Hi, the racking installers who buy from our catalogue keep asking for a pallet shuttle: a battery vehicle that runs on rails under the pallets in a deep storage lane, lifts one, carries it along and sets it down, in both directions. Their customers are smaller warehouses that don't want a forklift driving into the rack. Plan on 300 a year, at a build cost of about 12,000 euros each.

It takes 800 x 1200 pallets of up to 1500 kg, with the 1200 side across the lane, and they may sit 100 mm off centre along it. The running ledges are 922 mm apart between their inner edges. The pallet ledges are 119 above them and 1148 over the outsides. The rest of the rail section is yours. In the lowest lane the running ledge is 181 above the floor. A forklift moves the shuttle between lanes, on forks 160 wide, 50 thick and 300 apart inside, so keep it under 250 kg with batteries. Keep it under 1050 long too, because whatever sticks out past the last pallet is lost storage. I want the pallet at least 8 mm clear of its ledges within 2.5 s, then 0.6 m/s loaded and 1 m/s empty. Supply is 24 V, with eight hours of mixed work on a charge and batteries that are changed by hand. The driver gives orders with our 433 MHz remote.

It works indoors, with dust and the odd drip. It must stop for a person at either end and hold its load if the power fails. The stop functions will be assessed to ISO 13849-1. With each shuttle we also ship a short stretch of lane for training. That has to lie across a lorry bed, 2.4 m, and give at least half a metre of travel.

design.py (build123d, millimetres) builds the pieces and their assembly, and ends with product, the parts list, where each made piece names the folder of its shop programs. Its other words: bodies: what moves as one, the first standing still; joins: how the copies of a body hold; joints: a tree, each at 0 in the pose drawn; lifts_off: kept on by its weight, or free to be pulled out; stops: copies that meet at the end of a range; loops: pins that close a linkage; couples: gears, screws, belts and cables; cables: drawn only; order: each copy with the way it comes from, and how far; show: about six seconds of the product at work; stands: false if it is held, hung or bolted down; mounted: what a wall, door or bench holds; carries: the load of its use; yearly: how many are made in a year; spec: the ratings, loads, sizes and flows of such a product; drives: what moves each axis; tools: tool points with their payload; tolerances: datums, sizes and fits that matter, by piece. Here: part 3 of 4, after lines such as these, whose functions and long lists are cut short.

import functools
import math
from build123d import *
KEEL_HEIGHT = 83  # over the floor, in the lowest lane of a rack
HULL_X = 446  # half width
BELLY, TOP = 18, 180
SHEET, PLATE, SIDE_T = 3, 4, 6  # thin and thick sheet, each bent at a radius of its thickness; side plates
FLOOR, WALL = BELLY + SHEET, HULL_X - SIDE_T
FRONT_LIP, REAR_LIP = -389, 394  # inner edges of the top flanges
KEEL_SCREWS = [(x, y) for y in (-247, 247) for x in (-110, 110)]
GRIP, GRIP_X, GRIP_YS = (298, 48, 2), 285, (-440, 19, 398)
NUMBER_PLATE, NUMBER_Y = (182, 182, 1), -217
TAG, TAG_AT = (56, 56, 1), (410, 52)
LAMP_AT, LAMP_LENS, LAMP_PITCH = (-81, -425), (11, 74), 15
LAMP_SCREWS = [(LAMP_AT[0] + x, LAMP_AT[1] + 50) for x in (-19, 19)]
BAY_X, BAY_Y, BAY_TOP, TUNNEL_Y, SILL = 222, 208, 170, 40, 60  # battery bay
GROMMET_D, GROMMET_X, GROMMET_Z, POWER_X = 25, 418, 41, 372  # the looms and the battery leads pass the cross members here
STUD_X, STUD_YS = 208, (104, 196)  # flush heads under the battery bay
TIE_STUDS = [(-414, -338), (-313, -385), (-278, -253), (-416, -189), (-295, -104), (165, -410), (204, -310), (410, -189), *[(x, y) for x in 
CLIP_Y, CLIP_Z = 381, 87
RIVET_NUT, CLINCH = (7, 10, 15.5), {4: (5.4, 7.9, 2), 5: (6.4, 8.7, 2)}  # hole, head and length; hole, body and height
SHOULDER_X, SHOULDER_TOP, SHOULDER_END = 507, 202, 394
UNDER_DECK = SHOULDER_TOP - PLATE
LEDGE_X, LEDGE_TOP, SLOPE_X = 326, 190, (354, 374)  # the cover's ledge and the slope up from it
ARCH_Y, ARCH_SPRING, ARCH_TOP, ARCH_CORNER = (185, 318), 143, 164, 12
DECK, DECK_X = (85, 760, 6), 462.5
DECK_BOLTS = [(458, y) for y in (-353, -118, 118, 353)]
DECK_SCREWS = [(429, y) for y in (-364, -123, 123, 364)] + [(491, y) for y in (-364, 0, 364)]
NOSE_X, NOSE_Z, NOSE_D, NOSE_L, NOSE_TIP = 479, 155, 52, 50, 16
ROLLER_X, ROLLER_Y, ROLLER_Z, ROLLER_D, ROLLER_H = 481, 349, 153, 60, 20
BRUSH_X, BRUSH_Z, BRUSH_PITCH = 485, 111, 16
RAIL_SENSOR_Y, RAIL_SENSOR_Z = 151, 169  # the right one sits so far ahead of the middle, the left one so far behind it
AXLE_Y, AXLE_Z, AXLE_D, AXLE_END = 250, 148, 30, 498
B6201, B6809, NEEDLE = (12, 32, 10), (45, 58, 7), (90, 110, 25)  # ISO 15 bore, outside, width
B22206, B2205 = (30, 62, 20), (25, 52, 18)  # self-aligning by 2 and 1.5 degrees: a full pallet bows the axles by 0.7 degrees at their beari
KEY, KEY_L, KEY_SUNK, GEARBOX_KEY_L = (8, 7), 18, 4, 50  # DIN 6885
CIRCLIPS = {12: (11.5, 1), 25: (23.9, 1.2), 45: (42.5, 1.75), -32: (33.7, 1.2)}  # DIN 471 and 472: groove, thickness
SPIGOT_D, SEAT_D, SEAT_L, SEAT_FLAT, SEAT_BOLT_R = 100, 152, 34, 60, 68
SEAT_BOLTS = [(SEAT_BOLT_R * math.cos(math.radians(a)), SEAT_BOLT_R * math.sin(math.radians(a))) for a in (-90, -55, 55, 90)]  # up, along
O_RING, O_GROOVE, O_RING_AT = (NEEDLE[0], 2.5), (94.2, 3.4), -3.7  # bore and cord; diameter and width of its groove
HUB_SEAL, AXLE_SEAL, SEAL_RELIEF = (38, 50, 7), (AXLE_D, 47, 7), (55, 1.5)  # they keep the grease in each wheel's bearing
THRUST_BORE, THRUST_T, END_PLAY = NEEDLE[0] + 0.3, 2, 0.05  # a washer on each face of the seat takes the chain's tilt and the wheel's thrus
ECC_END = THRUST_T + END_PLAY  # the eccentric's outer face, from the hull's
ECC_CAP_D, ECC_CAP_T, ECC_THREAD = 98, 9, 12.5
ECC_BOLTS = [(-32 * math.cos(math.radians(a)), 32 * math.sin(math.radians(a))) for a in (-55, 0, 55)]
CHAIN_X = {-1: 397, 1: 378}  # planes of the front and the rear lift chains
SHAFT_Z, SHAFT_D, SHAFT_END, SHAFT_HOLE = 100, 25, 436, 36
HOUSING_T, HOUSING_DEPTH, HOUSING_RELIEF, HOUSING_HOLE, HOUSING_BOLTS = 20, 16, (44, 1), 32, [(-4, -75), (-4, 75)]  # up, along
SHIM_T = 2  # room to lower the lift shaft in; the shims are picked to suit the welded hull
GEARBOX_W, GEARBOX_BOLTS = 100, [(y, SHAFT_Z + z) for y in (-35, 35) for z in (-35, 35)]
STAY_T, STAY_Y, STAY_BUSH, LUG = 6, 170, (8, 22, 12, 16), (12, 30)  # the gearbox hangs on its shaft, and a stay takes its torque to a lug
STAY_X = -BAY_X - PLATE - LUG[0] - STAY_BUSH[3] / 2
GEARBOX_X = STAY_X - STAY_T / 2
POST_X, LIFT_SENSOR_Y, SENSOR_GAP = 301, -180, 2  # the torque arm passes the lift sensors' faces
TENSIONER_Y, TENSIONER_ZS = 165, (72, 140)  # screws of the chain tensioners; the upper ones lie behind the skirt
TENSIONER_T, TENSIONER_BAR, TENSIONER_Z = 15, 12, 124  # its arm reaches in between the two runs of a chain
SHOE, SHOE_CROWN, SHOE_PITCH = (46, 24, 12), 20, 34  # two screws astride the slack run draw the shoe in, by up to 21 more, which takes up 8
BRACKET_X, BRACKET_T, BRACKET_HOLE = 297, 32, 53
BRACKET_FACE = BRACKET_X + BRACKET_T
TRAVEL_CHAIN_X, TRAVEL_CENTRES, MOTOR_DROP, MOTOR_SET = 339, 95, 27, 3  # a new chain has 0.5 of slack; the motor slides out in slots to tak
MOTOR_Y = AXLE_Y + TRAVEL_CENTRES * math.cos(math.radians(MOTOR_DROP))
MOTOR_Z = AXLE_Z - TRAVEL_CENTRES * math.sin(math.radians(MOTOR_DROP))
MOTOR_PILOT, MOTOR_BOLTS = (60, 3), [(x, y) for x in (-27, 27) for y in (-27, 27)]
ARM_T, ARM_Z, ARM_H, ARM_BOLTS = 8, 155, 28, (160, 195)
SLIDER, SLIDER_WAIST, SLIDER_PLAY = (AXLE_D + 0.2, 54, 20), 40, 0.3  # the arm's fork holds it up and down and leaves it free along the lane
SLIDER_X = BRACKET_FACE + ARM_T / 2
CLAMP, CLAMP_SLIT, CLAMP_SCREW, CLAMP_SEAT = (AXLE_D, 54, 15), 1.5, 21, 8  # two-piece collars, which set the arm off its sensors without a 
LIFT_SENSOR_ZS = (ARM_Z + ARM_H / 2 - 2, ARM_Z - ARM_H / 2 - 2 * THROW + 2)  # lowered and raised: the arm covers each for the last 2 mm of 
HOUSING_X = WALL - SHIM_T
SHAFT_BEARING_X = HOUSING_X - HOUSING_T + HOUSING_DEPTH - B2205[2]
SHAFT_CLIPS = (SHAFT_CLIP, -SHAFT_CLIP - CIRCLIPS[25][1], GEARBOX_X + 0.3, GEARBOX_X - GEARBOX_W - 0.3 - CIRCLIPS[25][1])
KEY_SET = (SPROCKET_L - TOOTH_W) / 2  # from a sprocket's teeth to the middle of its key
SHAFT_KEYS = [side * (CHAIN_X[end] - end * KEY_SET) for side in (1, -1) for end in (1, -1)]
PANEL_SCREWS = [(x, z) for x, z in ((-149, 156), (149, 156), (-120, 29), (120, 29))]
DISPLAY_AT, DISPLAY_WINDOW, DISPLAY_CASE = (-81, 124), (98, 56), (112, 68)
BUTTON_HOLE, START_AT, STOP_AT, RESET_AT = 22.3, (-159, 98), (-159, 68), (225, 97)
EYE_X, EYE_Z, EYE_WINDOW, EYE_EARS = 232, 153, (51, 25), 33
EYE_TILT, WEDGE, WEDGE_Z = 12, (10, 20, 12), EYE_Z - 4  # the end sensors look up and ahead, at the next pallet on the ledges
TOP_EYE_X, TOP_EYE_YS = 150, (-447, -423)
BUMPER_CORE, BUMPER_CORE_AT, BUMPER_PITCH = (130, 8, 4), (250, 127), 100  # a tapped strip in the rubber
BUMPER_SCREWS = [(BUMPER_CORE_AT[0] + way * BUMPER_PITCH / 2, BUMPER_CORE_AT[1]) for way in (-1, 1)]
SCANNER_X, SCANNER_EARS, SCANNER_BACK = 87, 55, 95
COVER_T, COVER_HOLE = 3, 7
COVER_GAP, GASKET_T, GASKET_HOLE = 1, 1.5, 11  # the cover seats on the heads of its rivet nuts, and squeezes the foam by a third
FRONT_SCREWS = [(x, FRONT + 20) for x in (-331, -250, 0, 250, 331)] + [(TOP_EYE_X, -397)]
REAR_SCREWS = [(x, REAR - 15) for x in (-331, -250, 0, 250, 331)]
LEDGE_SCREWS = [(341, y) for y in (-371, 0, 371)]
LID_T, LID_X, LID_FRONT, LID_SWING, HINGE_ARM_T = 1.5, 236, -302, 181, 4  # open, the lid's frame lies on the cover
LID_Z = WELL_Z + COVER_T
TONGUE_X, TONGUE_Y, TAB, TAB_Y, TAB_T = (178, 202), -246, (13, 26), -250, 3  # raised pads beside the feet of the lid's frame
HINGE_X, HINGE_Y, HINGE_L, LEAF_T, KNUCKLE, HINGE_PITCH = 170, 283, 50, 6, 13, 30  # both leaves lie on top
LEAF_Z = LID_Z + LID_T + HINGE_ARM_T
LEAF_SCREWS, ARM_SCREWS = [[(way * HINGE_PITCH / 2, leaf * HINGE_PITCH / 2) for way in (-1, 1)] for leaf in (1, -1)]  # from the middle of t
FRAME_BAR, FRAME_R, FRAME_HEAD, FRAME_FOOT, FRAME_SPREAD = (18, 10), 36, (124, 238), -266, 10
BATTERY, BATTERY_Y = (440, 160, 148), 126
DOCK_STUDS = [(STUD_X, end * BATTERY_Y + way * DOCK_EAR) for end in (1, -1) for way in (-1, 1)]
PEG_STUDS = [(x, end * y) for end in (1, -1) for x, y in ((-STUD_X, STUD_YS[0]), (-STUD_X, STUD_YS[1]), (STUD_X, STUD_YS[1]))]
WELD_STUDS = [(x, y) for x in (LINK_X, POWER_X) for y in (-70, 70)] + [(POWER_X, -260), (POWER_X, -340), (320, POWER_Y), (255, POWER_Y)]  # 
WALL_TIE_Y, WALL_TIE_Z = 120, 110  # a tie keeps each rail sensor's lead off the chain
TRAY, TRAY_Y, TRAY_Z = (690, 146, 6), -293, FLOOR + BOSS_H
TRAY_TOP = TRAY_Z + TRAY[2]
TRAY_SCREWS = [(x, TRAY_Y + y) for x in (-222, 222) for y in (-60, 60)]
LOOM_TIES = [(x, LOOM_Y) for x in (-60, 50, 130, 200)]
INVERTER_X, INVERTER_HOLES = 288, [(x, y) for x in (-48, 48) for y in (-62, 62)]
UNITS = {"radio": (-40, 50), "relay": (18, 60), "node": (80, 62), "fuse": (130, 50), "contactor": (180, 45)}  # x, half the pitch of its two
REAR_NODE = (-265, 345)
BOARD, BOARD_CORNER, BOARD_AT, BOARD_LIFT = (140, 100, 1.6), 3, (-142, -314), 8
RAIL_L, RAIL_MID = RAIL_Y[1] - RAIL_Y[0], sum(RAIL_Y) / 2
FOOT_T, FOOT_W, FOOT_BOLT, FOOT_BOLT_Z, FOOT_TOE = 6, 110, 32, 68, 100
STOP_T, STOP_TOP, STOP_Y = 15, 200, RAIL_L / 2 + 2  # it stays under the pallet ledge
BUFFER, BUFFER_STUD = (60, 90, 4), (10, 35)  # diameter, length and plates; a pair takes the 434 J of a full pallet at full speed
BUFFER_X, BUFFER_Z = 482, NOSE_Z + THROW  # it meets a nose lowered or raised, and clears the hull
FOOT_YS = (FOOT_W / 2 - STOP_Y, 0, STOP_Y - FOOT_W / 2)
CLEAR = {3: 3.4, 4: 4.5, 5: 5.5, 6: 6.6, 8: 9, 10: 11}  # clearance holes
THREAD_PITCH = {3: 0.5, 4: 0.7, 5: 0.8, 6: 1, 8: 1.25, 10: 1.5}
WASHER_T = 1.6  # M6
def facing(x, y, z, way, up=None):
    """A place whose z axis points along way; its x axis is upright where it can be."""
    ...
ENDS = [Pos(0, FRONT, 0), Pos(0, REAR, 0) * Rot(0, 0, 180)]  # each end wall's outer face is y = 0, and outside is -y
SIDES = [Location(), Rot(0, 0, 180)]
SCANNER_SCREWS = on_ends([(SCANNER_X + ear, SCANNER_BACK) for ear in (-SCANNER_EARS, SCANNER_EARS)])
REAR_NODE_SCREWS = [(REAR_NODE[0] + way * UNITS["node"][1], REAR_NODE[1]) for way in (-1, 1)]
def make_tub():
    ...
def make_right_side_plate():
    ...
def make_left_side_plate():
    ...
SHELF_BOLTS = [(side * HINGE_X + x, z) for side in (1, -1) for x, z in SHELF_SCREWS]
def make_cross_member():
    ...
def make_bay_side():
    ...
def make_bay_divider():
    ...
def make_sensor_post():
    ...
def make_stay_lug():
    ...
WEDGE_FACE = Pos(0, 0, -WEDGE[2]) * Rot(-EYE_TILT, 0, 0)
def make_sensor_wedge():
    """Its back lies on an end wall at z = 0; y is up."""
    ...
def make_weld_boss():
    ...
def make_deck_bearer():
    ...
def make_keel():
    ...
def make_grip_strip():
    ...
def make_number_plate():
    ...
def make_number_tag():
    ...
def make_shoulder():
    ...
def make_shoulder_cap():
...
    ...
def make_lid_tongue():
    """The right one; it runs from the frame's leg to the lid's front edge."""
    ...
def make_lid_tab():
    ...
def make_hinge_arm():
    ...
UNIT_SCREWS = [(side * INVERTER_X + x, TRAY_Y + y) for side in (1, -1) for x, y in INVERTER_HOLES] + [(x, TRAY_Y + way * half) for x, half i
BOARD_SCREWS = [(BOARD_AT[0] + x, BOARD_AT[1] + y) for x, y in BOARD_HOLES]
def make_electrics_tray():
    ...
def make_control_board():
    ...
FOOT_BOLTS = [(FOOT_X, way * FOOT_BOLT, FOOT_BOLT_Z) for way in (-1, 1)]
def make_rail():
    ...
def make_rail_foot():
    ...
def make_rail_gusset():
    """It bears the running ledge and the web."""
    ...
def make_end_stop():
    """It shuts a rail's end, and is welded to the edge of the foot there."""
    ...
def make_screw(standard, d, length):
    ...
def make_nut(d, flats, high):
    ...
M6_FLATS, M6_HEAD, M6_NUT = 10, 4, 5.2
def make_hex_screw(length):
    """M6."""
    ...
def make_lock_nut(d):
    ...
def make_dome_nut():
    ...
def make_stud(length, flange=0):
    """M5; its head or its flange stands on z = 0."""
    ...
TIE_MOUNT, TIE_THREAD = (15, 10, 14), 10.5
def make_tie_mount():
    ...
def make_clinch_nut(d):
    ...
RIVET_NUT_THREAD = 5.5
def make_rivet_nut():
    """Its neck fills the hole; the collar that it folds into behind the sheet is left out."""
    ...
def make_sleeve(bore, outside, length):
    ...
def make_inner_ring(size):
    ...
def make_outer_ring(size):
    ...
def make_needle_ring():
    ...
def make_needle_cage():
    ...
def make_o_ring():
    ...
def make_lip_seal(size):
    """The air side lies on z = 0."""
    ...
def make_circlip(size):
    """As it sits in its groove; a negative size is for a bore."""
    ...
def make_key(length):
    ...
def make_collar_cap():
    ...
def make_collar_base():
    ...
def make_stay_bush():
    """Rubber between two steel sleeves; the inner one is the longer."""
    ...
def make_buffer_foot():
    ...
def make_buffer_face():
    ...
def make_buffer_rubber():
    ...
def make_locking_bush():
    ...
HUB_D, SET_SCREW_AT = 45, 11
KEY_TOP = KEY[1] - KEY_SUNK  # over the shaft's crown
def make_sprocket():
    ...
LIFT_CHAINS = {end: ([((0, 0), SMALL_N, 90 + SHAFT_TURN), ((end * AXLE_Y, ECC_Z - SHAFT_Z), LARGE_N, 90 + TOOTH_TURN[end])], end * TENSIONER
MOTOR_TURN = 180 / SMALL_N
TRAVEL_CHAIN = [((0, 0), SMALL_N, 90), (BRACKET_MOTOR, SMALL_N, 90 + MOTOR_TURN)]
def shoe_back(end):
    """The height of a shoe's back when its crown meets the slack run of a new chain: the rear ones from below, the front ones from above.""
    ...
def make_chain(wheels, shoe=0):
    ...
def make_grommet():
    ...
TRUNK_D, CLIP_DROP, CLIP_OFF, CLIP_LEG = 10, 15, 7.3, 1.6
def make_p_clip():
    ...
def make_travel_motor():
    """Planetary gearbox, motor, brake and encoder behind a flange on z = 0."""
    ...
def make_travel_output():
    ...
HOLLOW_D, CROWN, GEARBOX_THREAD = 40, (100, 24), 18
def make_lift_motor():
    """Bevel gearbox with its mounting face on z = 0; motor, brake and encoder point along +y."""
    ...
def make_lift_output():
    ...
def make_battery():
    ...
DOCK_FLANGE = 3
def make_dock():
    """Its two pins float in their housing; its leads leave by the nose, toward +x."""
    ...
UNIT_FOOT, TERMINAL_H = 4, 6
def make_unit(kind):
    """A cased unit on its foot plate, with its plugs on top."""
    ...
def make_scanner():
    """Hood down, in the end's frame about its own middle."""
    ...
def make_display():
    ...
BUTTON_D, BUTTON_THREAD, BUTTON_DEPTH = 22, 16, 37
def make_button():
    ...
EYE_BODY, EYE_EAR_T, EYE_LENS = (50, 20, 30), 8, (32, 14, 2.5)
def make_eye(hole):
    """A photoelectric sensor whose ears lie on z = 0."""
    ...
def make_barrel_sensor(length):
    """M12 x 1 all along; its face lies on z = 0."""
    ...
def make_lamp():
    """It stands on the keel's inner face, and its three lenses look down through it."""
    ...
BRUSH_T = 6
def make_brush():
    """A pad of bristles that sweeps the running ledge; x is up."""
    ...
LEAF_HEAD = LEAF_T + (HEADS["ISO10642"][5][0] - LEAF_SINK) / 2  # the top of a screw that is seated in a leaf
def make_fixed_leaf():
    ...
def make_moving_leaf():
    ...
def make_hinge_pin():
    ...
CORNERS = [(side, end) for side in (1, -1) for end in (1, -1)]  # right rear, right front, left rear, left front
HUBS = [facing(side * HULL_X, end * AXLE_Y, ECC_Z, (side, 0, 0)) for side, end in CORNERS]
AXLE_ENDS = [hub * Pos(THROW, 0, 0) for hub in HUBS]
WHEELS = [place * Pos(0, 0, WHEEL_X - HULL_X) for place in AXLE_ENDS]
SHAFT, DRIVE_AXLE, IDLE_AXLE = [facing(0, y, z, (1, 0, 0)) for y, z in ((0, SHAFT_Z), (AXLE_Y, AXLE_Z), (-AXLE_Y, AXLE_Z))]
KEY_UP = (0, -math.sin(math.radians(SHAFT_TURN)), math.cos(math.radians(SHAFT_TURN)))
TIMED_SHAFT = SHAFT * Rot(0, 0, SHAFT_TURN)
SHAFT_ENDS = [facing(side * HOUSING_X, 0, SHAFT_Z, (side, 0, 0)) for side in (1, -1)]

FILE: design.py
LIFT_SPROCKETS = [facing(side * CHAIN_X[end], 0, SHAFT_Z, (-side * end, 0, 0), up=KEY_UP) for side, end in CORNERS]
BRACKET = facing(BRACKET_X, AXLE_Y, AXLE_Z, (1, 0, 0), up=(0, 1, 0))
TRAVEL_MOTOR = facing(BRACKET_X, MOTOR_Y, MOTOR_Z, (1, 0, 0))
MOTOR_SPROCKET = TRAVEL_MOTOR * Pos(0, 0, TRAVEL_CHAIN_X - BRACKET_X) * Rot(0, 0, MOTOR_TURN)
AXLE_SPROCKET = DRIVE_AXLE * Pos(0, 0, TRAVEL_CHAIN_X)
WALLS = [end * Plane.XZ.location for end in ENDS]
SHOULDER_ENDS = [(side, end) for side in SIDES for end in (1, -1)]
ROLLERS = [side * Pos(ROLLER_X, end * ROLLER_Y, 0) for side, end in SHOULDER_ENDS]
NOSES = [side * facing(NOSE_X, end * (SHOULDER_END + PLATE), NOSE_Z, (0, end, 0)) for side, end in SHOULDER_ENDS]
BRUSHES = [side * facing(BRUSH_X, end * ARCH_Y[1], BRUSH_Z, (0, end, 0)) for side, end in SHOULDER_ENDS]
CHAINS = [facing(side * CHAIN_X[end], 0, SHAFT_Z, (1, 0, 0), up=(0, 1, 0)) for side, end in CORNERS]
TENSIONERS = [Pos(0, end * TENSIONER_Y, 0) * Rot(0, 0, 90 - 90 * side) for side, end in CORNERS]
SHOES, SHOE_LOCKS = [[facing(side * CHAIN_X[end], end * TENSIONER_Y, z(end), (0, 0, end)) for side, end in CORNERS] for z in (shoe_back, lambda end: TENSIONER_Z - end * TENSIONER_BAR / 2)]
ASTRIDE = [Pos(way * SHOE_PITCH / 2, 0, 0) * Rot(0, 180, 90) for way in (-1, 1)]
WALL_TIES = [side * facing(WALL, -WALL_TIE_Y, WALL_TIE_Z, (-1, 0, 0), up=(0, 1, 0)) for side in SIDES]
CLIPS = [side * facing(WALL, end * CLIP_Y, CLIP_Z, (-1, 0, 0)) for side, end in SHOULDER_ENDS]
EYE_SEATS = [wall * Pos(side * EYE_X, WEDGE_Z, -SHEET) for wall in WALLS for side in (-1, 1)]
END_EYES, TOP_EYES = [place * WEDGE_FACE for place in EYE_SEATS], [Pos(TOP_EYE_X, y, TOP - SHEET) for y in TOP_EYE_YS]
EARS = [Pos(ear, 0, 0) for ear in (-EYE_EARS, EYE_EARS)]
RAIL_SENSORS = [side * facing(HULL_X, -RAIL_SENSOR_Y, RAIL_SENSOR_Z, (1, 0, 0)) for side in SIDES]
LIFT_SENSORS = [facing(POST_X + PLATE, LIFT_SENSOR_Y, z, (1, 0, 0)) for z in LIFT_SENSOR_ZS]
RAIL_SENSOR_L, RAIL_SENSOR_OUT, LIFT_SENSOR_L, LIFT_SENSOR_OUT = 60, 44, 45, BRACKET_FACE - SENSOR_GAP - POST_X - PLATE
STAY_EYE = facing(STAY_X, STAY_Y, SHAFT_Z, (-1, 0, 0))
CLAMPS = [Pos(SLIDER_X + way * (SLIDER[2] + CLAMP[2] + 1) / 2, -AXLE_Y, AXLE_Z) for way in (-1, 1)]
GROMMETS = [facing(x, end * (BAY_Y + PLATE / 2), GROMMET_Z, (0, 1, 0)) for x, end in [(side * GROMMET_X, end) for side, end in CORNERS] + [(POWER_X, -1)]]
INVERTERS = [Pos(side * INVERTER_X, TRAY_Y, TRAY_TOP) for side in (1, -1)]
ON_TRAY = {kind: Pos(x, TRAY_Y, TRAY_TOP) for kind, (x, _) in UNITS.items()}
NODES = [ON_TRAY["node"], Pos(*REAR_NODE, TRAY_Z) * Rot(0, 0, 90)]
HINGE_SEATS = [Pos(side * HINGE_X, HINGE_Y, LEAF_Z) for side in (1, -1)]
HINGES = [place * Rot(0, 0, -90) for place in HINGE_SEATS]
RAILS = [Pos(0, RAIL_MID, 0) * side for side in SIDES]
FEET = [rail * Pos(0, y, 0) for rail in RAILS for y in FOOT_YS]
BUFFERS = [rail * facing(BUFFER_X, end * STOP_Y, BUFFER_Z, (0, -end, 0)) for rail in RAILS for end in (-1, 1)]
BOARD_Z, FRAME_Z, DECK_TOP = TRAY_TOP + BOARD_LIFT, LID_Z + LID_T + FRAME_BAR[1] / 2, SHOULDER_TOP + DECK[2]
FLIP = Rot(0, 180, 0)


def at(places, part):
    return [place * part for place in places]


def along(places, *zs):
    """The places moved along their own axes."""
    return [place * Pos(0, 0, z) for place in places for z in zs]


def level(points, z):
    return [Pos(p[0], p[1], z) for p in points]


def within(places, spots):
    return [place * spot for place in places for spot in spots]


def key_on(shaft, d, x):
    return shaft * facing(d / 2 - KEY_SUNK, 0, x, (1, 0, 0))


def set_screw_in(sprocket, bore):
    return sprocket * facing(bore / 2 + KEY_TOP + 6, 0, SET_SCREW_AT, (1, 0, 0))


if __name__ == "__main__":
    m8_button, m5_short, m5_long, m4_button = [make_screw("ISO7380", *size) for size in ((8, 16), (5, 10), (5, 16), (4, 10))]
    button, m8_long = make_button(), make_screw("ISO7380", 8, 20)
    cradle_bearings = along([DRIVE_AXLE], BRACKET_X, BRACKET_FACE - B6809[2])
    assembly = Compound(children=[
        *at([Location()], make_tub()),  # Tub
        *at([Location()], make_right_side_plate()),  # Right side plate
        *at([Location()], make_left_side_plate()),  # Left side plate
        *at([Pos(0, end * (BAY_Y + PLATE / 2), 0) for end in (1, -1)], make_cross_member()),  # Cross member
        *at([Pos(side * (BAY_X + PLATE / 2), 0, 0) for side in (1, -1)], make_bay_side()),  # Bay side
        *at([Pos(0, end * (TUNNEL_Y + PLATE / 2), 0) for end in (1, -1)], make_bay_divider()),  # Bay divider
        *at([Pos(POST_X, 0, 0)], make_sensor_post()),  # Sensor post
        *at([Pos(-BAY_X - PLATE - LUG[0], STAY_Y, 0)], make_stay_lug()),  # Stay lug
        *at(within(EYE_SEATS, EARS), make_sensor_wedge()),  # Sensor wedge
        *at(level(TIE_STUDS + PEG_STUDS, BELLY), make_stud(8)),  # Floor stud
        *at(level(DOCK_STUDS, BELLY), make_stud(16)),  # Dock stud
        *at(level(WELD_STUDS, FLOOR) + WALL_TIES, make_stud(10, 6.5)),  # Weld stud
        *at(level(TRAY_SCREWS + SCANNER_SCREWS + REAR_NODE_SCREWS, FLOOR) + within(level(KEEL_SCREWS, BELLY), [FLIP]), make_weld_boss()),  # Weld boss
        *at(within(SIDES, [Pos(HULL_X, 0, UNDER_DECK)]), make_deck_bearer()),  # Deck bearer
        *at([Location()], make_keel()),  # Keel
        *at(within(level(KEEL_SCREWS, 0), [FLIP]), m5_long),  # Keel screw, thread lock
        *at([Pos(*LAMP_AT, SHEET)], make_lamp()),  # Warning lamp
        *at(within(level(LAMP_SCREWS, 0), [FLIP]), make_screw("ISO10642", 3, 10)),  # Lamp screw
        *at([Pos(0, NUMBER_Y, -NUMBER_PLATE[2])], make_number_plate()),  # Number plate
        *at([WALLS[0] * Pos(*TAG_AT)], make_number_tag()),  # Number tag
        *at([Pos(side * GRIP_X, y, BELLY - GRIP[2]) for side in (1, -1) for y in GRIP_YS], make_grip_strip()),  # Grip strip

        *at(SIDES, make_shoulder()),  # Shoulder
        *at(SIDES, make_shoulder_cap()),  # Shoulder cap
        *at(SIDES, make_mirrored_shoulder_cap()),  # Mirrored shoulder cap
        *at([side * Pos(0, end * ROLLER_Y, 0) for side, end in SHOULDER_ENDS], make_roller_block()),  # Roller block
        *at(ROLLERS, make_roller_pin()),  # Roller pin
        *at(along(ROLLERS, ROLLER_Z), make_guide_roller()),  # Guide roller
        *at(along(ROLLERS, ROLLER_Z - B6201[2] / 2), make_inner_ring(B6201)),  # Roller bearing inner ring
        *at(along(ROLLERS, ROLLER_Z - B6201[2] / 2), make_outer_ring(B6201)),  # Roller bearing outer ring
        *at(along(ROLLERS, ROLLER_Z + B6201[2] / 2 + 0.1), make_circlip(-32)),  # Roller circlip
        *at(along(ROLLERS, PIN_CLIP), make_circlip(12)),  # Pin circlip
        *at(NOSES, make_nose()),  # Nose
        *at(within(along(NOSES, -PLATE), [FLIP]), make_screw("ISO7380", 8, 25)),  # Nose screw
        *at([side * Pos(0, end * (ARCH_Y[1] - PLATE / 2), 0) for side, end in SHOULDER_ENDS], make_brush_tab()),  # Brush tab
        *at(BRUSHES, make_brush()),  # Rail brush
        *at(within(BRUSHES, [Pos(0, way * BRUSH_PITCH / 2, BRUSH_T) for way in (-1, 1)]), m4_button),  # Brush screw
        *at(along(SIDES, SHOULDER_TOP), make_lifting_strip()),  # Lifting strip
        *at(within(SIDES, level(DECK_BOLTS, DECK_TOP)), make_screw("ISO10642", 8, 20)),  # Deck bolt, thread lock
        *at(within(SIDES, level(DECK_SCREWS, DECK_TOP)), make_screw("ISO10642", 4, 10)),  # Deck screw, thread lock

        *at(HUBS, make_eccentric_seat()),  # Eccentric seat
        *at(within(HUBS, level(SEAT_BOLTS, 0)), m8_button),  # Seat screw, thread lock
        *at(along(HUBS, NEEDLE_AT), make_needle_ring()),  # Needle bearing ring
        *at(along(HUBS, NEEDLE_AT), make_needle_cage()),  # Needle bearing cage
        *at(along(HUBS, O_RING_AT), make_o_ring()),  # Journal O-ring
        *at(HUBS[0::2], make_rear_eccentric()),  # Rear eccentric
        *at(HUBS[1::2], make_front_eccentric()),  # Front eccentric
        *at(along(HUBS, -SEAT_L - THRUST_T), make_inner_thrust_washer()),  # Inner thrust washer
        *at(HUBS, make_outer_thrust_washer()),  # Outer thrust washer
        *at(along(HUBS, ECC_END), make_eccentric_cap()),  # Eccentric cap
        *at(within(HUBS, level(ECC_BOLTS, ECC_END + ECC_CAP_T)), make_screw("ISO4762", 6, 20)),  # Eccentric cap screw, thread lock
        *at(within(along(AXLE_ENDS, ECC_END - CAP_SPIGOT[1] + SEAL_DEPTH), [FLIP]), make_lip_seal(HUB_SEAL)),  # Hub seal
        *at(along(AXLE_ENDS, BEARING_AT - SEAL_DEPTH), make_lip_seal(AXLE_SEAL)),  # Axle seal
        *at(along(AXLE_ENDS, BEARING_AT), make_inner_ring(B22206)),  # Wheel bearing inner ring
        *at(along(AXLE_ENDS, BEARING_AT), make_outer_ring(B22206)),  # Wheel bearing outer ring
        *at([TIMED_SHAFT], make_lift_shaft()),  # Lift shaft
        *at([key_on(TIMED_SHAFT, SHAFT_D, x) for x in SHAFT_KEYS] + [key_on(DRIVE_AXLE, AXLE_D, TRAVEL_CHAIN_X + KEY_SET)], make_key(KEY_L)),  # Sprocket key
        *at([key_on(TIMED_SHAFT, SHAFT_D, GEARBOX_KEY_X)], make_key(GEARBOX_KEY_L)),  # Gearbox key
        *at([*LIFT_SPROCKETS, MOTOR_SPROCKET], make_sprocket()),  # Sprocket
        *at([set_screw_in(place, SHAFT_D) for place in (*LIFT_SPROCKETS, MOTOR_SPROCKET)] + [set_screw_in(AXLE_SPROCKET, AXLE_D)], make_screw("ISO4026", 6, 6)),  # Set screw, thread lock
        *at(SHAFT_ENDS, make_shaft_housing()),  # Shaft housing
        *at(SHAFT_ENDS, make_housing_shim()),  # Housing shim
        *at(SHAFT_ENDS, make_centring_ring()),  # Centring ring
        *at(within(SHAFT_ENDS, level(HOUSING_BOLTS, SHIM_T + SIDE_T)), m8_long),  # Housing screw, thread lock
        *at(along(SHAFT_ENDS, SHAFT_BEARING_X - HOUSING_X), make_inner_ring(B2205)),  # Shaft bearing inner ring
        *at(along(SHAFT_ENDS, SHAFT_BEARING_X - HOUSING_X), make_outer_ring(B2205)),  # Shaft bearing outer ring
        *at(along([SHAFT], *SHAFT_CLIPS), make_circlip(25)),  # Shaft circlip
        *at(along([SHAFT], GEARBOX_X), make_lift_motor()),  # Lift gearmotor
        *at(along([TIMED_SHAFT], GEARBOX_KEY_X), make_lift_output()),  # Lift gearmotor output
        *at([Pos(GEARBOX_X, 0, 0)], make_gearbox_stay()),  # Gearbox stay
        *at([facing(GEARBOX_X + STAY_T, y, z, (1, 0, 0)) for y, z in GEARBOX_BOLTS], make_screw("ISO4762", 8, 20)),  # Gearbox screw, thread lock
        *at([STAY_EYE], make_stay_bush()),  # Stay bush
        *at(along([STAY_EYE], STAY_BUSH[3] / 2), make_screw("ISO4762", 8, 25)),  # Stay screw, thread lock
        *at(CHAINS[0::2], make_chain(*LIFT_CHAINS[1])),  # Rear lift chain
        *at(CHAINS[1::2], make_chain(*LIFT_CHAINS[-1])),  # Front lift chain
        *at(TENSIONERS, make_tensioner_bracket()),  # Tensioner bracket
        *at(within(TENSIONERS, [facing(HULL_X, 0, z, (1, 0, 0)) for z in TENSIONER_ZS]), make_screw("ISO7380", 6, 16)),  # Tensioner screw, thread lock
        *at(SHOES, make_chain_shoe()),  # Chain shoe
        *at(within(SHOES, ASTRIDE), make_hex_screw(60)),  # Shoe screw
        *at(within(SHOE_LOCKS, ASTRIDE), make_nut(6, M6_FLATS, M6_NUT)),  # Shoe lock nut

        *at([DRIVE_AXLE], make_drive_axle()),  # Drive axle
        *at([IDLE_AXLE], make_idle_axle()),  # Idle axle
        *at(WHEELS, make_wheel_core()),  # Wheel core
        *at(WHEELS, make_tyre()),  # Tyre
        *at(along(WHEELS, BUSH_AT), make_locking_bush()),  # Locking bush
        *at([BRACKET], make_motor_bracket()),  # Motor bracket
        *at(cradle_bearings, make_inner_ring(B6809)),  # Bracket bearing inner ring
        *at(cradle_bearings, make_outer_ring(B6809)),  # Bracket bearing outer ring
        *at(along([AXLE_SPROCKET], QUILL_CLIP), make_circlip(45)),  # Sprocket circlip
        *at([TRAVEL_MOTOR], make_travel_motor()),  # Travel gearmotor
        *at([TRAVEL_MOTOR * Rot(0, 0, MOTOR_TURN)], make_travel_output()),  # Travel gearmotor output
        *at(within([BRACKET], level(BRACKET_SCREWS, BRACKET_T - MOTOR_SCREW_SINK)), make_sleeve(6.4, 12, WASHER_T)),  # Motor washer
        *at(within([BRACKET], level(BRACKET_SCREWS, BRACKET_T - MOTOR_SCREW_SINK + WASHER_T)), make_screw("ISO4762", 6, 35)),  # Motor screw, thread lock
        *at([AXLE_SPROCKET], make_axle_sprocket()),  # Axle sprocket
        *at(along([BRACKET], TRAVEL_CHAIN_X - BRACKET_X), make_chain(TRAVEL_CHAIN)),  # Travel chain
        *at([Pos(BRACKET_FACE, 0, 0)], make_torque_arm()),  # Torque arm
        *at(along([IDLE_AXLE], SLIDER_X), make_arm_slider()),  # Arm slider
        *at(CLAMPS, make_collar_base()),  # Collar base
        *at(CLAMPS, make_collar_cap()),  # Collar cap
        *at(within(CLAMPS, [Pos(0, way * CLAMP_SCREW, CLAMP_SEAT) for way in (-1, 1)]), make_screw("ISO4762", 6, 20)),  # Collar screw
        *at(within([BRACKET], level(BRACKET_LUG, BRACKET_T + ARM_T)), make_screw("ISO4762", 8, 25)),  # Arm screw, thread lock

        *at(WALLS, make_centre_panel()),  # Centre panel
        *at(within(WALLS, level(PANEL_SCREWS, SHEET)), m4_button),  # Panel screw
        *at(within(within(WALLS, level(PANEL_SCREWS, -SHEET)), [FLIP]), make_clinch_nut(4)),  # Panel nut
        *at(WALLS, make_left_wing_panel()),  # Left wing panel
        *at(WALLS, make_right_wing_panel()),  # Right wing panel
        *at(along(WALLS, SHEET), make_left_bumper()),  # Left bumper
        *at(along(WALLS, SHEET), make_right_bumper()),  # Right bumper
        *at(within(WALLS, [Pos(side * x, z, -SHEET) * FLIP for side in (-1, 1) for x, z in BUMPER_SCREWS]), m4_button),  # Bumper screw
        *at(within(WALLS, [Pos(side * BUMPER_CORE_AT[0], BUMPER_CORE_AT[1], SHEET) for side in (-1, 1)]), make_bumper_core()),  # Bumper core
        *at(within(ENDS, [Pos(SCANNER_X, 0, 0)]), make_scanner()),  # Safety laser scanner
        *at(level(SCANNER_SCREWS, TRAY_Z + UNIT_FOOT), m5_long),  # Scanner screw
        *at(within(WALLS, [Pos(*DISPLAY_AT)]), make_display()),  # Display
        *at(within(WALLS, [Pos(*START_AT, SHEET)]), button),  # Start button
        *at(within(WALLS, [Pos(*STOP_AT, SHEET)]), button),  # Stop button
        *at(within(WALLS, [Pos(*RESET_AT, SHEET)]), button),  # Reset button
        *at(within(WALLS, [Pos(*START_AT) * FLIP, Pos(*STOP_AT) * FLIP, Pos(*RESET_AT, -SHEET) * FLIP]), make_nut(BUTTON_D, 25, 3)),  # Button nut
        *at(END_EYES, make_eye(CLEAR[4])),  # Distance sensor
        *at(within(within(along(END_EYES, -EYE_EAR_T), EARS), [FLIP]), make_screw("ISO4762", 4, 16)),  # Wedge screw
        *at(TOP_EYES, make_eye(3)),  # Pallet sensor

        *at(within(along(TOP_EYES, SHEET), EARS), make_screw("ISO10642", 3, 10)),  # Sensor screw
        *at(along(RAIL_SENSORS, RAIL_SENSOR_OUT), make_barrel_sensor(RAIL_SENSOR_L)),  # Rail sensor
        *at(along(LIFT_SENSORS, LIFT_SENSOR_OUT), make_barrel_sensor(LIFT_SENSOR_L)),  # Lift sensor
        *at(along(RAIL_SENSORS, 0, -SIDE_T - 6) + along(LIFT_SENSORS, 0, -PLATE - 6), make_nut(12, 18, 6)),  # Sensor nut

        *at([Pos(0, end * BATTERY_Y, FLOOR) for end in (1, -1)], make_battery()),  # Battery
        *at([Pos(STUD_X, end * BATTERY_Y, FLOOR) for end in (1, -1)], make_dock()),  # Battery dock
        *at(level(DOCK_STUDS, FLOOR + DOCK_FLANGE), make_lock_nut(5)),  # Dock nut
        *at(level(PEG_STUDS, FLOOR), make_dome_nut()),  # Battery peg, thread lock
        *at(level(TIE_STUDS + WELD_STUDS, FLOOR) + WALL_TIES + within(level(LOOM_TIES, TRAY_TOP), [Rot(0, 0, 90)]), make_tie_mount()),  # Tie mount
        *at(within(level(LOOM_TIES, TRAY_Z), [FLIP]), m5_long),  # Tie screw
        *at([Pos(0, 0, TRAY_Z)], make_electrics_tray()),  # Electrics tray
        *at(level(TRAY_SCREWS, TRAY_TOP), m5_long),  # Tray screw
        *at(INVERTERS, make_unit("inverter")),  # Inverter
        *at([ON_TRAY["radio"]], make_unit("radio")),  # Radio receiver
        *at([ON_TRAY["relay"]], make_unit("relay")),  # Safety relay
        *at([ON_TRAY["fuse"]], make_unit("fuse")),  # Fuse holder
        *at([ON_TRAY["contactor"]], make_unit("contactor")),  # Main contactor
        *at(NODES, make_unit("node")),  # Sensor node
        *at(level(UNIT_SCREWS, TRAY_TOP + UNIT_FOOT) + level(REAR_NODE_SCREWS, TRAY_Z + UNIT_FOOT), m5_short),  # Unit screw
        *at([Pos(*BOARD_AT, BOARD_Z)], make_control_board()),  # Control board
        *at(level(BOARD_SCREWS, TRAY_TOP), make_sleeve(3.2, 6, BOARD_LIFT)),  # Board spacer
        *at(level(BOARD_SCREWS, BOARD_Z + BOARD[2]), make_screw("ISO4762", 3, 16)),  # Board screw
        *at(GROMMETS, make_grommet()),  # Grommet
        *at(CLIPS, make_p_clip()),  # Cable clip
        *at(within(along(CLIPS, -SIDE_T), [FLIP]), make_screw("ISO7380", 6, 20)),  # Clip screw
        *at(along(CLIPS, CLIP_LEG), make_lock_nut(6)),  # Clip nut

        *at([Location()], make_cover()),  # Cover
        *at([Pos(0, 0, TOP)], make_front_gasket()),  # Front gasket
        *at([Pos(0, 0, TOP)], make_rear_gasket()),  # Rear gasket
        *at(along(SIDES, LEDGE_TOP), make_side_gasket()),  # Side gasket
        *at([Pos(0, 0, BAY_TOP)], make_bay_gasket()),  # Bay gasket
        *at([Pos(x, y, z - COVER_GAP) for x, y, z in COVER_SCREWS], make_rivet_nut()),  # Rivet nut
        *at([Pos(x, y, z + COVER_T) for x, y, z in COVER_SCREWS], make_sleeve(5.3, 10, 1)),  # Cover washer
        *at([Pos(x, y, z + COVER_T + 1) for x, y, z in COVER_SCREWS], make_screw("ISO7380", 5, 20)),  # Cover screw
        *at([Pos(side * HINGE_X, 0, 0) for side in (1, -1)], make_hinge_shelf()),  # Hinge shelf
        *at([Pos(side * HINGE_X, HINGE_Y + LEAF_SCREWS[0][1], LEAF_Z) for side in (1, -1)], make_hinge_pad()),  # Hinge pad
        *at([facing(x, BAY_Y, z, (0, -1, 0)) for x, z in SHELF_BOLTS], make_screw("ISO10642", 5, 10)),  # Shelf screw, thread lock
        *at(HINGES, make_fixed_leaf()),  # Hinge fixed leaf
        *at(HINGES, make_moving_leaf()),  # Hinge moving leaf
        *at(HINGES, make_hinge_pin()),  # Hinge pin
        *at(within(HINGE_SEATS, level(LEAF_SCREWS, LEAF_HEAD)), make_screw("ISO10642", 5, 12)),  # Leaf screw, thread lock
        *at(within(HINGE_SEATS, level(ARM_SCREWS, LEAF_HEAD)), make_screw("ISO10642", 5, 12)),  # Lid screw
        *at(within(within(HINGE_SEATS, level(ARM_SCREWS, -HINGE_ARM_T)), [FLIP]), make_clinch_nut(5)),  # Lid nut
        *at([Pos(0, 0, LID_Z)], make_battery_lid()),  # Battery lid
        *at([Pos(0, 0, FRAME_Z)], make_frame_hoop()),  # Frame hoop
        *at([Pos(0, 0, FRAME_Z)], make_short_rung()),  # Short rung
        *at([Pos(0, 0, FRAME_Z)], make_long_rung()),  # Long rung
        *at(within([Pos(0, 0, LEAF_Z - HINGE_ARM_T / 2)], [Location(), FLIP]), make_hinge_arm()),  # Hinge arm
        *at(within([Pos(0, 0, LID_Z + LID_T + TAB_T / 2)], [Location(), FLIP]), make_lid_tongue()),  # Lid tongue
        *at([Pos(side * (LID_X - 1 - TAB[0] / 2), TAB_Y, LID_Z + LID_T) for side in (1, -1)], make_lid_tab()),  # Lid tab

        *at(RAILS, make_rail()),  # Rail
        *at(FEET, make_rail_foot()),  # Rail foot
        *at(FEET, make_rail_gusset()),  # Rail gusset
        *at(within(FEET, [facing(x - PLATE, y, z, (-1, 0, 0)) for x, y, z in FOOT_BOLTS]), m8_long),  # Rail screw
        *at(within(FEET, [facing(x + FOOT_T, y, z, (1, 0, 0)) for x, y, z in FOOT_BOLTS]), make_lock_nut(8)),  # Rail nut
        *at([rail * Pos(0, end * (STOP_Y + STOP_T / 2), 0) for rail in RAILS for end in (-1, 1)], make_end_stop()),  # End stop
        *at(BUFFERS, make_buffer_foot()),  # Buffer foot
        *at(BUFFERS, make_buffer_rubber()),  # Buffer rubber
        *at(BUFFERS, make_buffer_face()),  # Buffer face
        *at(within(along(BUFFERS, -STOP_T), [FLIP]), make_lock_nut(10)),  # Buffer nut
    ])
    assembly.location = Pos(0, 0, KEEL_HEIGHT)


# ---------------------------------------------------------------- product

RIGHT, LEFT, BACK, FORE, ABOVE, BELOW = (1, 0, 0), (-1, 0, 0), (0, 1, 0), (0, -1, 0), (0, 0, 1), (0, 0, -1)
CLEAR_ABOVE = (0, 0, 220)


def spot(x, y, z):
    """A point of the hull's frame, over the floor."""
    return [round(x, 2), round(y, 2), round(z + KEEL_HEIGHT, 2)]


def one(name, k=1):
    return f"{name}-{k}"


def lot(name, count, k=1):
    """The k-th lot of so many copies."""
    return [one(name, (k - 1) * count + i + 1) for i in range(count)]


def ones(k, *names):
    return [one(name, k) for name in names]


def put(copies, way=ABOVE, travel=220):
    return {"put": copies, "from": way, "travel": travel}


def steer(copies, *moves):
    return {"put": copies, "path": moves}


def rings(name, k):
    return ones(k, f"{name} bearing inner ring", f"{name} bearing outer ring")


def eccentric_name(k):
    return one("Rear eccentric" if k % 2 else "Front eccentric", (k + 1) // 2)


def lift_chain(k):
    return one("Rear lift chain" if k % 2 else "Front lift chain", (k + 1) // 2)


def made(name, material, finish):
    return {name: {"folder": name.lower().replace(" ", "_"), "material": material, "finish": finish}}


def bought(name, finish, grams, material="steel", **more):
    return {"bought": name, "finish": finish, "material": material, "grams": grams, **more}


def thread(d, start, end, pitch=None, male=False):
    return {"male": male, "d": d, "pitch": pitch or THREAD_PITCH[d], "from": start, "to": end}


STEEL, ORANGE, BLACK = "mild steel S235", "#e8401c paint", "#1c1c1e paint"
MADE = [("structural steel S355", ORANGE, ["Right side plate", "Left side plate", "Roller block", "End stop"]),
        ("structural steel S355", "zinc steel", ["Lifting strip", "Rail"]),  # the rails in S355MC, which bends at a radius of its thickness; racking makers roll theirs from a structural grade too
        (STEEL, ORANGE, ["Tub", "Cross member", "Bay side", "Bay divider", "Sensor post", "Stay lug", "Sensor wedge", "Weld boss", "Deck bearer", "Shoulder", "Shoulder cap",
                         "Mirrored shoulder cap", "Brush tab", "Rail foot", "Rail gusset"]),
        (STEEL, BLACK, ["Keel", "Centre panel"]),
        (STEEL, "zinc steel", ["Torque arm", "Hinge shelf", "Hinge pad", "Shaft housing", "Gearbox stay", "Centring ring", "Bumper core", "Tensioner bracket"]),
        ("galvanised steel DX51D", "zinc steel", ["Housing shim"]),
        ("steel C45", "zinc steel", ["Eccentric seat", "Eccentric cap", "Wheel core", "Guide roller", "Roller pin"]),
        ("steel C45", "steel", ["Lift shaft", "Axle sprocket"]),
        ("alloy steel 42CrMo4", "steel", ["Drive axle", "Idle axle"]),
        ("case-hardening steel 16MnCr5", "steel", ["Front eccentric", "Rear eccentric"]),
        ("aluminium 6061-T6", "aluminium", ["Motor bracket", "Electrics tray"]),
        ("aluminium 6061-T6", "#2c2d30 paint", ["Battery lid", "Hinge arm", "Lid tongue", "Lid tab"]),
        ("aluminium 6063-T6", "#2c2d30 paint", ["Frame hoop", "Short rung", "Long rung"]),
        ("ABS", "#1f1f21 plastic", ["Cover", "Left wing panel", "Right wing panel"]),
        ("ABS", "white plastic", ["Number plate", "Number tag"]),
        ("acetal (POM)", "black plastic", ["Nose", "Chain shoe", "Arm slider"]),
        ("sintered bronze", "bronze", ["Inner thrust washer", "Outer thrust washer"]),  # oil-filled
        ("rubber EPDM", "black rubber", ["Left bumper", "Right bumper", "Grip strip"]),
        ("foam", "black rubber", ["Front gasket", "Rear gasket", "Side gasket", "Bay gasket"]),  # against dust and drips: the battery bay breathes through the lid, and the hull is not watertight
        ("cast polyurethane", "#b9772a plastic", ["Tyre"]),  # load-wheel elastomer on an NDI base, 60 Shore D, cast hot onto the primed core and post-cured
        ("FR4", "green", ["Control board"])]
STANDARD = {"ISO7380 M8x25": ["Nose screw"], "ISO7380 M8x20": ["Rail screw", "Housing screw, thread lock"], "ISO7380 M8x16": ["Seat screw, thread lock"], "ISO7380 M6x20": ["Clip screw"],
            "ISO7380 M6x16": ["Tensioner screw, thread lock"], "ISO7380 M5x20": ["Cover screw"], "ISO4017 M6x60": ["Shoe screw"], "ISO4032 M6": ["Shoe lock nut"],
            "ISO7380 M5x16": ["Keel screw, thread lock", "Scanner screw", "Tray screw", "Tie screw"], "ISO7380 M5x10": ["Unit screw"], "ISO7380 M4x10": ["Brush screw", "Panel screw", "Bumper screw"],
            "ISO4762 M8x25": ["Arm screw, thread lock", "Stay screw, thread lock"], "ISO4762 M8x20": ["Gearbox screw, thread lock"], "ISO4762 M6x35": ["Motor screw, thread lock"],
            "ISO4762 M6x20": ["Eccentric cap screw, thread lock", "Collar screw"], "ISO4762 M4x16": ["Wedge screw"], "ISO4762 M3x16": ["Board screw"],
            "ISO10642 M8x20": ["Deck bolt, thread lock"], "ISO10642 M5x12": ["Leaf screw, thread lock", "Lid screw"], "ISO10642 M5x10": ["Shelf screw, thread lock"],
            "ISO10642 M4x10": ["Deck screw, thread lock"], "ISO10642 M3x10": ["Lamp screw", "Sensor screw"], "ISO4026 M6x6": ["Set screw, thread lock"],
            "ISO7089 M6": ["Motor washer"], "ISO7089 M5": ["Cover washer"], "ISO7040 M10": ["Buffer nut"], "ISO7040 M8": ["Rail nut"], "ISO7040 M6": ["Clip nut"],
            "ISO7040 M5": ["Dock nut"], "DIN1587 M5": ["Battery peg, thread lock"], "ISO4035 M12x1": ["Sensor nut"], "CLINCH M5": ["Lid nut"], "CLINCH M4": ["Panel nut"],
            "STUD M5x8": ["Floor stud"], "STUD M5x16": ["Dock stud"], "ORING 90x2.5": ["Journal O-ring"], "BEARING 6201": ["Roller bearing inner ring", "Roller bearing outer ring"]}
BEARINGS = {"Wheel": ("spherical roller bearing 22206 E, 30 x 62 x 20", 100, 190), "Shaft": ("self-aligning ball bearing 2205-2RS, 25 x 52 x 18", 55, 105),
            "Bracket": ("ball bearing 6809-2RS C3, 45 x 58 x 7", 15, 25)}  # grams of the inner and the outer ring
NEEDLE_90, BUFFER_UNIT = "needle roller bearing NK 90/25, 90 x 110 x 25", "cellular polyurethane impact buffer 60 x 90, 250 J at 70 % stroke, steel face, stud M10 x 35"
TRAVEL_UNIT = "planetary gear motor, output 15.5 N m, 24 V three-phase 230 W, 1900 to 3000 rpm, 14:1, with encoder and brake 56 N m at the output"
LIFT_UNIT = "hollow-shaft bevel gear motor, output 116 N m, 24 V three-phase 230 W, 1900 to 5000 rpm, 112:1, with encoder and brake 220 N m at the output"
COLLAR_UNIT = "two-piece clamp collar 30 x 54 x 15, for M6"
EYE_UNIT, HINGE_UNIT = "photoelectric sensor 24 V 1 W, background suppression", "torque hinge 50 x 50, left, 2.5 N m, for M5"
BUTTON_THREADS = [thread(BUTTON_D, (0, 0, 0), (0, 0, -BUTTON_THREAD), 1, male=True)]
BOUGHT = {
    **{f"{name} bearing {ring} ring": bought(kind, "steel", grams) for name, (kind, *masses) in BEARINGS.items() for ring, grams in zip(("inner", "outer"), masses)},
    "Needle bearing ring": bought(NEEDLE_90, "steel", 355), "Needle bearing cage": bought(NEEDLE_90, "steel", 95),
    "Hub seal": bought("rotary shaft seal 38 x 50 x 7, type A, NBR", "black rubber", 8, "rubber"),
    "Axle seal": bought("rotary shaft seal 30 x 47 x 7, type A, NBR", "black rubber", 9, "rubber"),
    "Stay bush": bought("rubber-metal bush 8 x 22 x 12/16", "zinc steel", 19),
    "Collar cap": bought(COLLAR_UNIT, "blackened steel", 80),
    "Collar base": bought(COLLAR_UNIT, "blackened steel", 85, threads=[thread(6, (0, way * CLAMP_SCREW, -CLAMP_SLIT / 2), (0, way * CLAMP_SCREW, -15)) for way in (-1, 1)]),
    "Buffer foot": bought(BUFFER_UNIT, "zinc steel", 109, threads=[thread(10, (0, 0, 0), (0, 0, -BUFFER_STUD[1]), male=True)]),
    "Buffer rubber": bought(BUFFER_UNIT, "black rubber", 125, "rubber", flexible=True),
    "Buffer face": bought(BUFFER_UNIT, "zinc steel", 87),
    "Weld stud": bought("weld stud M5 x 10, ISO 13918 PT, steel 4.8, copper plated", "copper", 1.6, threads=[thread(5, (0, 0, 1), (0, 0, 10), male=True)]),
    "Tie mount": bought("cable tie mount, tapped M5, nylon", "black plastic", 2, "PA6", threads=[thread(5, (0, 0, 1.2), (0, 0, TIE_THREAD))]),
    "Locking bush": bought("keyless locking bush 30 x 55 x 20, 500 N m", "steel", 280),
    "Board spacer": bought("round spacer M3 x 8, bore 3.2, outside 6, nylon", "white plastic", 0.2, "PA6"),
    **{name: bought(f"{kind} {abs(size)} x {CIRCLIPS[size][1]}", "blackened steel", grams, "spring steel") for name, kind, size, grams in (
        ("Pin circlip", "shaft circlip DIN 471", 12, 0.5), ("Shaft circlip", "shaft circlip DIN 471", 25, 1.9), ("Sprocket circlip", "shaft circlip DIN 471", 45, 7.5),
        ("Roller circlip", "bore circlip DIN 472", -32, 2.3))},
    "Sprocket key": bought("parallel key DIN6885 A 8 x 7 x 18, steel C45", "steel", 7, "steel C45"),
    "Gearbox key": bought("parallel key DIN6885 A 8 x 7 x 50, steel C45", "steel", 21, "steel C45"),
    "Sprocket": bought("sprocket 08B-1, 15 teeth, bore 25, keyway 8, short hub", "steel", 220, "steel C45", threads=[thread(6, (HUB_D / 2, 0, SET_SCREW_AT), (SHAFT_D / 2, 0, SET_SCREW_AT))]),
    **dict.fromkeys(("Rear lift chain", "Front lift chain"), bought("roller chain 08B-1, simplex, 60 pitches, with connecting link", "blackened steel", 530)),
    "Travel chain": bought("roller chain 08B-1, simplex, 30 pitches, with connecting link", "blackened steel", 265),
    "Travel gearmotor": bought(TRAVEL_UNIT, "dark grey paint", 6800, threads=[thread(6, (x, y, 0), (x, y, -14)) for x, y in MOTOR_BOLTS]),
    "Travel gearmotor output": bought(TRAVEL_UNIT, "steel", 320),
    "Lift gearmotor": bought(LIFT_UNIT, "dark grey paint", 7800, threads=[thread(8, (z - SHAFT_Z, y, 0), (z - SHAFT_Z, y, -GEARBOX_THREAD)) for y, z in GEARBOX_BOLTS]),
    "Lift gearmotor output": bought(LIFT_UNIT, "steel", 1800),
    "Battery": bought("gel lead-acid battery pack 12 V 50 Ah, with handle, 80 A fuse and blind-mate socket", "#3a3c40 plastic", 24000, "lead-acid"),
    "Battery dock": bought("blind-mate battery connector, two floating pins, 100 A", "grey plastic", 70, "PBT-GF30"),
    "Inverter": bought("three-phase inverter 24 V 60 A, CAN, with two-channel safe torque off, safe brake output, precharge and encoder input", "aluminium", 600, "aluminium"),
    "Radio receiver": bought("radio receiver 433 MHz, 24 V 2 W, CAN, with 2 mA standby and wake output", "grey plastic", 120, "ABS"),
    "Safety relay": bought("safety relay, two channels, with feedback input, 24 V 2 W", "yellow plastic", 170, "PA6"),
    "Fuse holder": bought("fuse holder with 50 A main fuse and 4 A control fuse, 32 V", "black plastic", 110, "PA6"),
    "Main contactor": bought("contactor 80 A with mirror contact, coil 24 V 6 W", "black plastic", 380, "PA6"),
    "Sensor node": bought("sensor junction box with CAN input node and safety loop, 24 V 2 W", "dark grey plastic", 240, "PA6"),
    "Safety laser scanner": bought("safety laser scanner 24 V 5 W", "black plastic", 800, "PC"),
    "Display": bought("colour display 4.3 inch, 24 V 3 W, CAN", "#4a4a4e plastic", 190, "PC"),
    "Start button": bought("panel push button 22 mm, momentary, lit white, 24 V 5 A", "white plastic", 34, "stainless steel 304", threads=BUTTON_THREADS),
    "Stop button": bought("panel stop button 22 mm, latching, 2 NC, 24 V 5 A", "#2a2a2a plastic", 34, "stainless steel 304", threads=BUTTON_THREADS),
    "Reset button": bought("panel push button 22 mm, momentary, flush, 5 A", "stainless steel", 34, "stainless steel 304", threads=BUTTON_THREADS),
    "Button nut": bought("panel nut M22 x 1", "nickel", 4, "brass", threads=[thread(BUTTON_D, (0, 0, 0), (0, 0, 3), 1)]),
    "Pallet sensor": bought(EYE_UNIT, "#a01c24 plastic", 46, "ABS", threads=[thread(3, (ear, 0, 0), (ear, 0, -EYE_EAR_T)) for ear in (-EYE_EARS, EYE_EARS)]),
    "Distance sensor": bought("time-of-flight distance sensor 24 V 1 W, 0.05 to 4 m", "#a01c24 plastic", 46, "ABS"),
    "Rail sensor": bought("photoelectric sensor M12 x 1, 24 V, diffuse", "nickel", 25, "brass", threads=[thread(12, (0, 0, 0), (0, 0, 4 - RAIL_SENSOR_L), 1, male=True)]),
    "Lift sensor": bought("inductive sensor M12 x 1, 24 V, 4 mm", "nickel", 20, "brass", threads=[thread(12, (0, 0, 0), (0, 0, 4 - LIFT_SENSOR_L), 1, male=True)]),
    "Warning lamp": bought("amber LED warning lamp 24 V 3 W, three lenses", "#ffa010 plastic", 80, "PC",
                           threads=[thread(3, (x - LAMP_AT[0], y - LAMP_AT[1], 0), (x - LAMP_AT[0], y - LAMP_AT[1], 8)) for x, y in LAMP_SCREWS]),
    "Rail brush": bought("lath brush 30 wide, nylon bristles", "#e6e0cc plastic", 3, "PA6"),
    "Grommet": bought("rubber grommet for a 25 mm hole, 25 x 19, 4 mm panel", "black rubber", 3.3, "rubber", flexible=True),
    "Cable clip": bought("rubber-lined cable clip for 10 mm, M6", "zinc steel", 8),
    "Rivet nut": bought("blind rivet nut M5, flat head, sheet 3-5.5, steel", "zinc steel", 2.2,
                        threads=[thread(5, (0, 0, COVER_GAP - RIVET_NUT[2] + RIVET_NUT_THREAD), (0, 0, COVER_GAP - RIVET_NUT[2]))]),
    "Hinge fixed leaf": bought(HINGE_UNIT, BLACK, 60.1, "zinc"), "Hinge moving leaf": bought(HINGE_UNIT, BLACK, 49.2, "zinc"),
    "Hinge pin": bought(HINGE_UNIT, "stainless steel", 10.9, "stainless steel 303"),
}


TUB_NUTS = len(FRONT_SCREWS + REAR_SCREWS)
WALL_STUDS, FLOOR_TIES = lot("Weld stud", len(WELD_STUDS + WALL_TIES))[len(WELD_STUDS):], len(TIE_STUDS + WELD_STUDS)
PRESSED_STUDS = lot("Floor stud", len(TIE_STUDS + PEG_STUDS)) + lot("Dock stud", len(DOCK_STUDS))


def ledge_nuts(k):
    return lot("Rivet nut", TUB_NUTS + k * len(LEDGE_SCREWS))[-len(LEDGE_SCREWS):]


def hull_steps():
    floor_bosses = len(TRAY_SCREWS + SCANNER_SCREWS + REAR_NODE_SCREWS)
    steps = [put(["Tub-1"]), steer(lot("Panel nut", 4), (0, 100, 0), CLEAR_ABOVE), steer(lot("Panel nut", 4, 2), (0, -100, 0), CLEAR_ABOVE),
             put(["Right side plate-1"], RIGHT, 20), put(["Left side plate-1"], LEFT, 20),
             put(lot("Cross member", 2)), put(lot("Bay side", 2)), put(lot("Bay divider", 2)),
             put(["Sensor post-1", "Stay lug-1"]), steer(lot("Sensor wedge", 4), (0, 100, 0), CLEAR_ABOVE), steer(lot("Sensor wedge", 4, 2), (0, -100, 0), CLEAR_ABOVE),
             put(lot("Weld boss", floor_bosses)), put(lot("Weld boss", floor_bosses + 4)[floor_bosses:], BELOW, 20), put(["Deck bearer-1"], RIGHT, 20), put(["Deck bearer-2"], LEFT, 20),
             put(lot("Weld stud", len(WELD_STUDS))), put(WALL_STUDS[:1], LEFT, 30), put(WALL_STUDS[1:], RIGHT, 30), put(PRESSED_STUDS, BELOW, 20), put(lot("Rivet nut", TUB_NUTS), ABOVE, 40),
             {"group": "keel", "steps": [put(["Keel-1"]), put(["Warning lamp-1"], ABOVE, 40), put(lot("Lamp screw", 2), BELOW, 20), put(["Number plate-1"], BELOW, 10)]},
             put(["@keel"], BELOW, 40), put(lot("Keel screw, thread lock", 4), BELOW, 30), put(lot("Grip strip", 6), BELOW, 30), put(["Number tag-1"], FORE, 20)]
    for k in (1, 2):
        steps += [steer([one("Pallet sensor", k)], (0, 0, -16), (0, 90, 0), CLEAR_ABOVE), put(lot("Sensor screw", 2, k), ABOVE, 30)]
    for k, end in ((1, -1), (2, 1)):
        out, inward = (0, end, 0), (0, -100 * end, 0)
        nuts, askew = lot("Button nut", 3, k), tuple(Vector(0, -30 * end, 0).rotate(Axis.X, end * EYE_TILT))
        for side, core in zip(("Left", "Right"), lot("Bumper core", 2, k)):
            steps += [{"group": f"{side} bumper {k}", "steps": [put([core]), {"put": [one(f"{side} bumper", k)], "in_place": "poured"}]}]  # the rubber is moulded onto its core
        steps += [steer(lot("Distance sensor", 2, k), askew, inward, CLEAR_ABOVE), steer(lot("Wedge screw", 4, k), askew, inward, CLEAR_ABOVE), put(ones(k, "Left wing panel", "Right wing panel"), out, 20),
                  {"group": f"panel {k}", "steps": [put([one("Centre panel", k)]), put([one("Display", k)], (0, -end, 0), 20), put(ones(k, "Start button", "Stop button"), out, 50), put(nuts[:2], (0, -end, 0), 50)]},
                  put([f"@panel {k}"], out, 50), put(lot("Panel screw", 4, k), out, 20), put([one("Reset button", k)], out, 50), steer(nuts[2:], inward, CLEAR_ABOVE),
                  put([f"@Left bumper {k}"], out, 20), put([f"@Right bumper {k}"], out, 20), steer(lot("Bumper screw", 4, k), inward, CLEAR_ABOVE),
                  steer([one("Safety laser scanner", k)], (0, 0, 1), inward, CLEAR_ABOVE), put(lot("Scanner screw", 2, k))]
    return steps


def electrics_steps():
    units = [*lot("Inverter", 2), *ones(1, "Radio receiver", "Safety relay", "Fuse holder", "Main contactor", "Sensor node")]
    ties = lot("Tie mount", FLOOR_TIES + len(WALL_TIES + LOOM_TIES))
    mounts, on_walls, on_tray = dict(zip(ties, TIE_STUDS + WELD_STUDS)), ties[FLOOR_TIES:-len(LOOM_TIES)], ties[-len(LOOM_TIES):]
    covered = [name for name, (_, y) in mounts.items() if y < FRONT_LIP + TIE_MOUNT[1]]
    steps = [steer(covered, (0, 0, 20), (0, 40, 0), CLEAR_ABOVE), put([name for name in mounts if name not in covered]), put(lot("Battery peg, thread lock", len(PEG_STUDS))),
             steer(lot("Battery dock", 2), (0, 0, 14), (-30, 0, 0), CLEAR_ABOVE), put(lot("Dock nut", 4)),
             {"group": "tray", "steps": [put(["Electrics tray-1"]), put(units, ABOVE, 30), put(lot("Unit screw", len(UNIT_SCREWS)), ABOVE, 70), put(lot("Board spacer", 4), ABOVE, 70),
                                         put(["Control board-1"], ABOVE, 70), put(lot("Board screw", 4), ABOVE, 70), put(on_tray, ABOVE, 70), put(lot("Tie screw", len(LOOM_TIES)), BELOW, 30)]},
             put(["@tray"]), put(lot("Tray screw", 4)), put(["Sensor node-2"]), put(lot("Unit screw", len(UNIT_SCREWS) + 2)[-2:]), steer(lot("Grommet", len(GROMMETS)), (0, 15, 0), CLEAR_ABOVE)]
    for k, side in ((1, 1), (2, -1)):
        steps += [steer(lot("Cable clip", 2, k), (-30 * side, 0, 0), CLEAR_ABOVE), put(lot("Clip screw", 2, k), (side, 0, 0), 50), steer(lot("Clip nut", 2, k), (-30 * side, 0, 0), CLEAR_ABOVE),
                  steer([on_walls[k - 1]], (-30 * side, 0, 0), CLEAR_ABOVE)]
    for k in (1, 2):
        steps += [steer([one("Lift sensor", k)], (-30, 0, 0), (0, 30, 0), CLEAR_ABOVE), steer([one("Sensor nut", 2 * k + 3)], (30, 0, 0), (0, 30, 0), CLEAR_ABOVE),
                  steer([one("Sensor nut", 2 * k + 4)], (-30, 0, 0), (0, 30, 0), CLEAR_ABOVE)]
    return steps


def lift_steps():
    stay = [put(["Gearbox stay-1"]), put(["Stay bush-1"], LEFT, 30)]
    steps, shaft = [], [put(["Lift shaft-1"]), put(["Shaft circlip-3"], RIGHT, 700), put(["Gearbox key-1"], KEY_UP, 20), put(ones(1, "Lift gearmotor", "Lift gearmotor output"), LEFT, 230),
                        put(["Shaft circlip-4"], LEFT, 100), {"group": "stay", "steps": stay}, put(["@stay"], RIGHT, 700), put(lot("Gearbox screw, thread lock", 4), RIGHT, 40)]
    for k, (side, end) in enumerate(CORNERS, 1):
        out, inward = (side, 0, 0), (-side, 0, 0)
        steps += [{"group": f"seat {k}", "steps": [put([one("Eccentric seat", k)]), put(ones(k, "Needle bearing ring", "Needle bearing cage"), inward, 40), put([one("Journal O-ring", k)], out, 20)]},
                  steer([f"@seat {k}"], (-10 * side, 0, 0), CLEAR_ABOVE), put(lot("Seat screw, thread lock", 4, k), out, 50),
                  {"group": f"eccentric {k}", "steps": [put([eccentric_name(k)]), put([one("Axle seal", k)], out, 50), put([one("Inner thrust washer", k)], out, 50)]},
                  steer([f"@eccentric {k}"], (-42 * side, 0, 0), CLEAR_ABOVE)]
        shaft += [put([one("Sprocket key", k)], KEY_UP, 70), put([one("Sprocket", k)], out, 90), put([one("Set screw, thread lock", k)], KEY_UP, 60)]
    for k, side in ((1, 1), (2, -1)):
        shaft += [put([one("Shaft circlip", k)], (side, 0, 0), 30), {"group": f"housing {k}", "steps": [put([one("Shaft housing", k)]), put(rings("Shaft", k), (-side, 0, 0), 30)]},
                  put([f"@housing {k}"], (side, 0, 0), 30)]
    steps += [{"group": "lift shaft", "steps": shaft}, steer(["@lift shaft"], (-1, 0, 0), CLEAR_ABOVE), put(lot("Housing shim", 2))]
    for k, out in ((1, RIGHT), (2, LEFT)):
        steps += [put([one("Centring ring", k)], out, 30), put(lot("Housing screw, thread lock", 2, k), out, 50)]
    return steps + [steer(["Stay screw, thread lock-1"], (-30, 0, 0), CLEAR_ABOVE)]
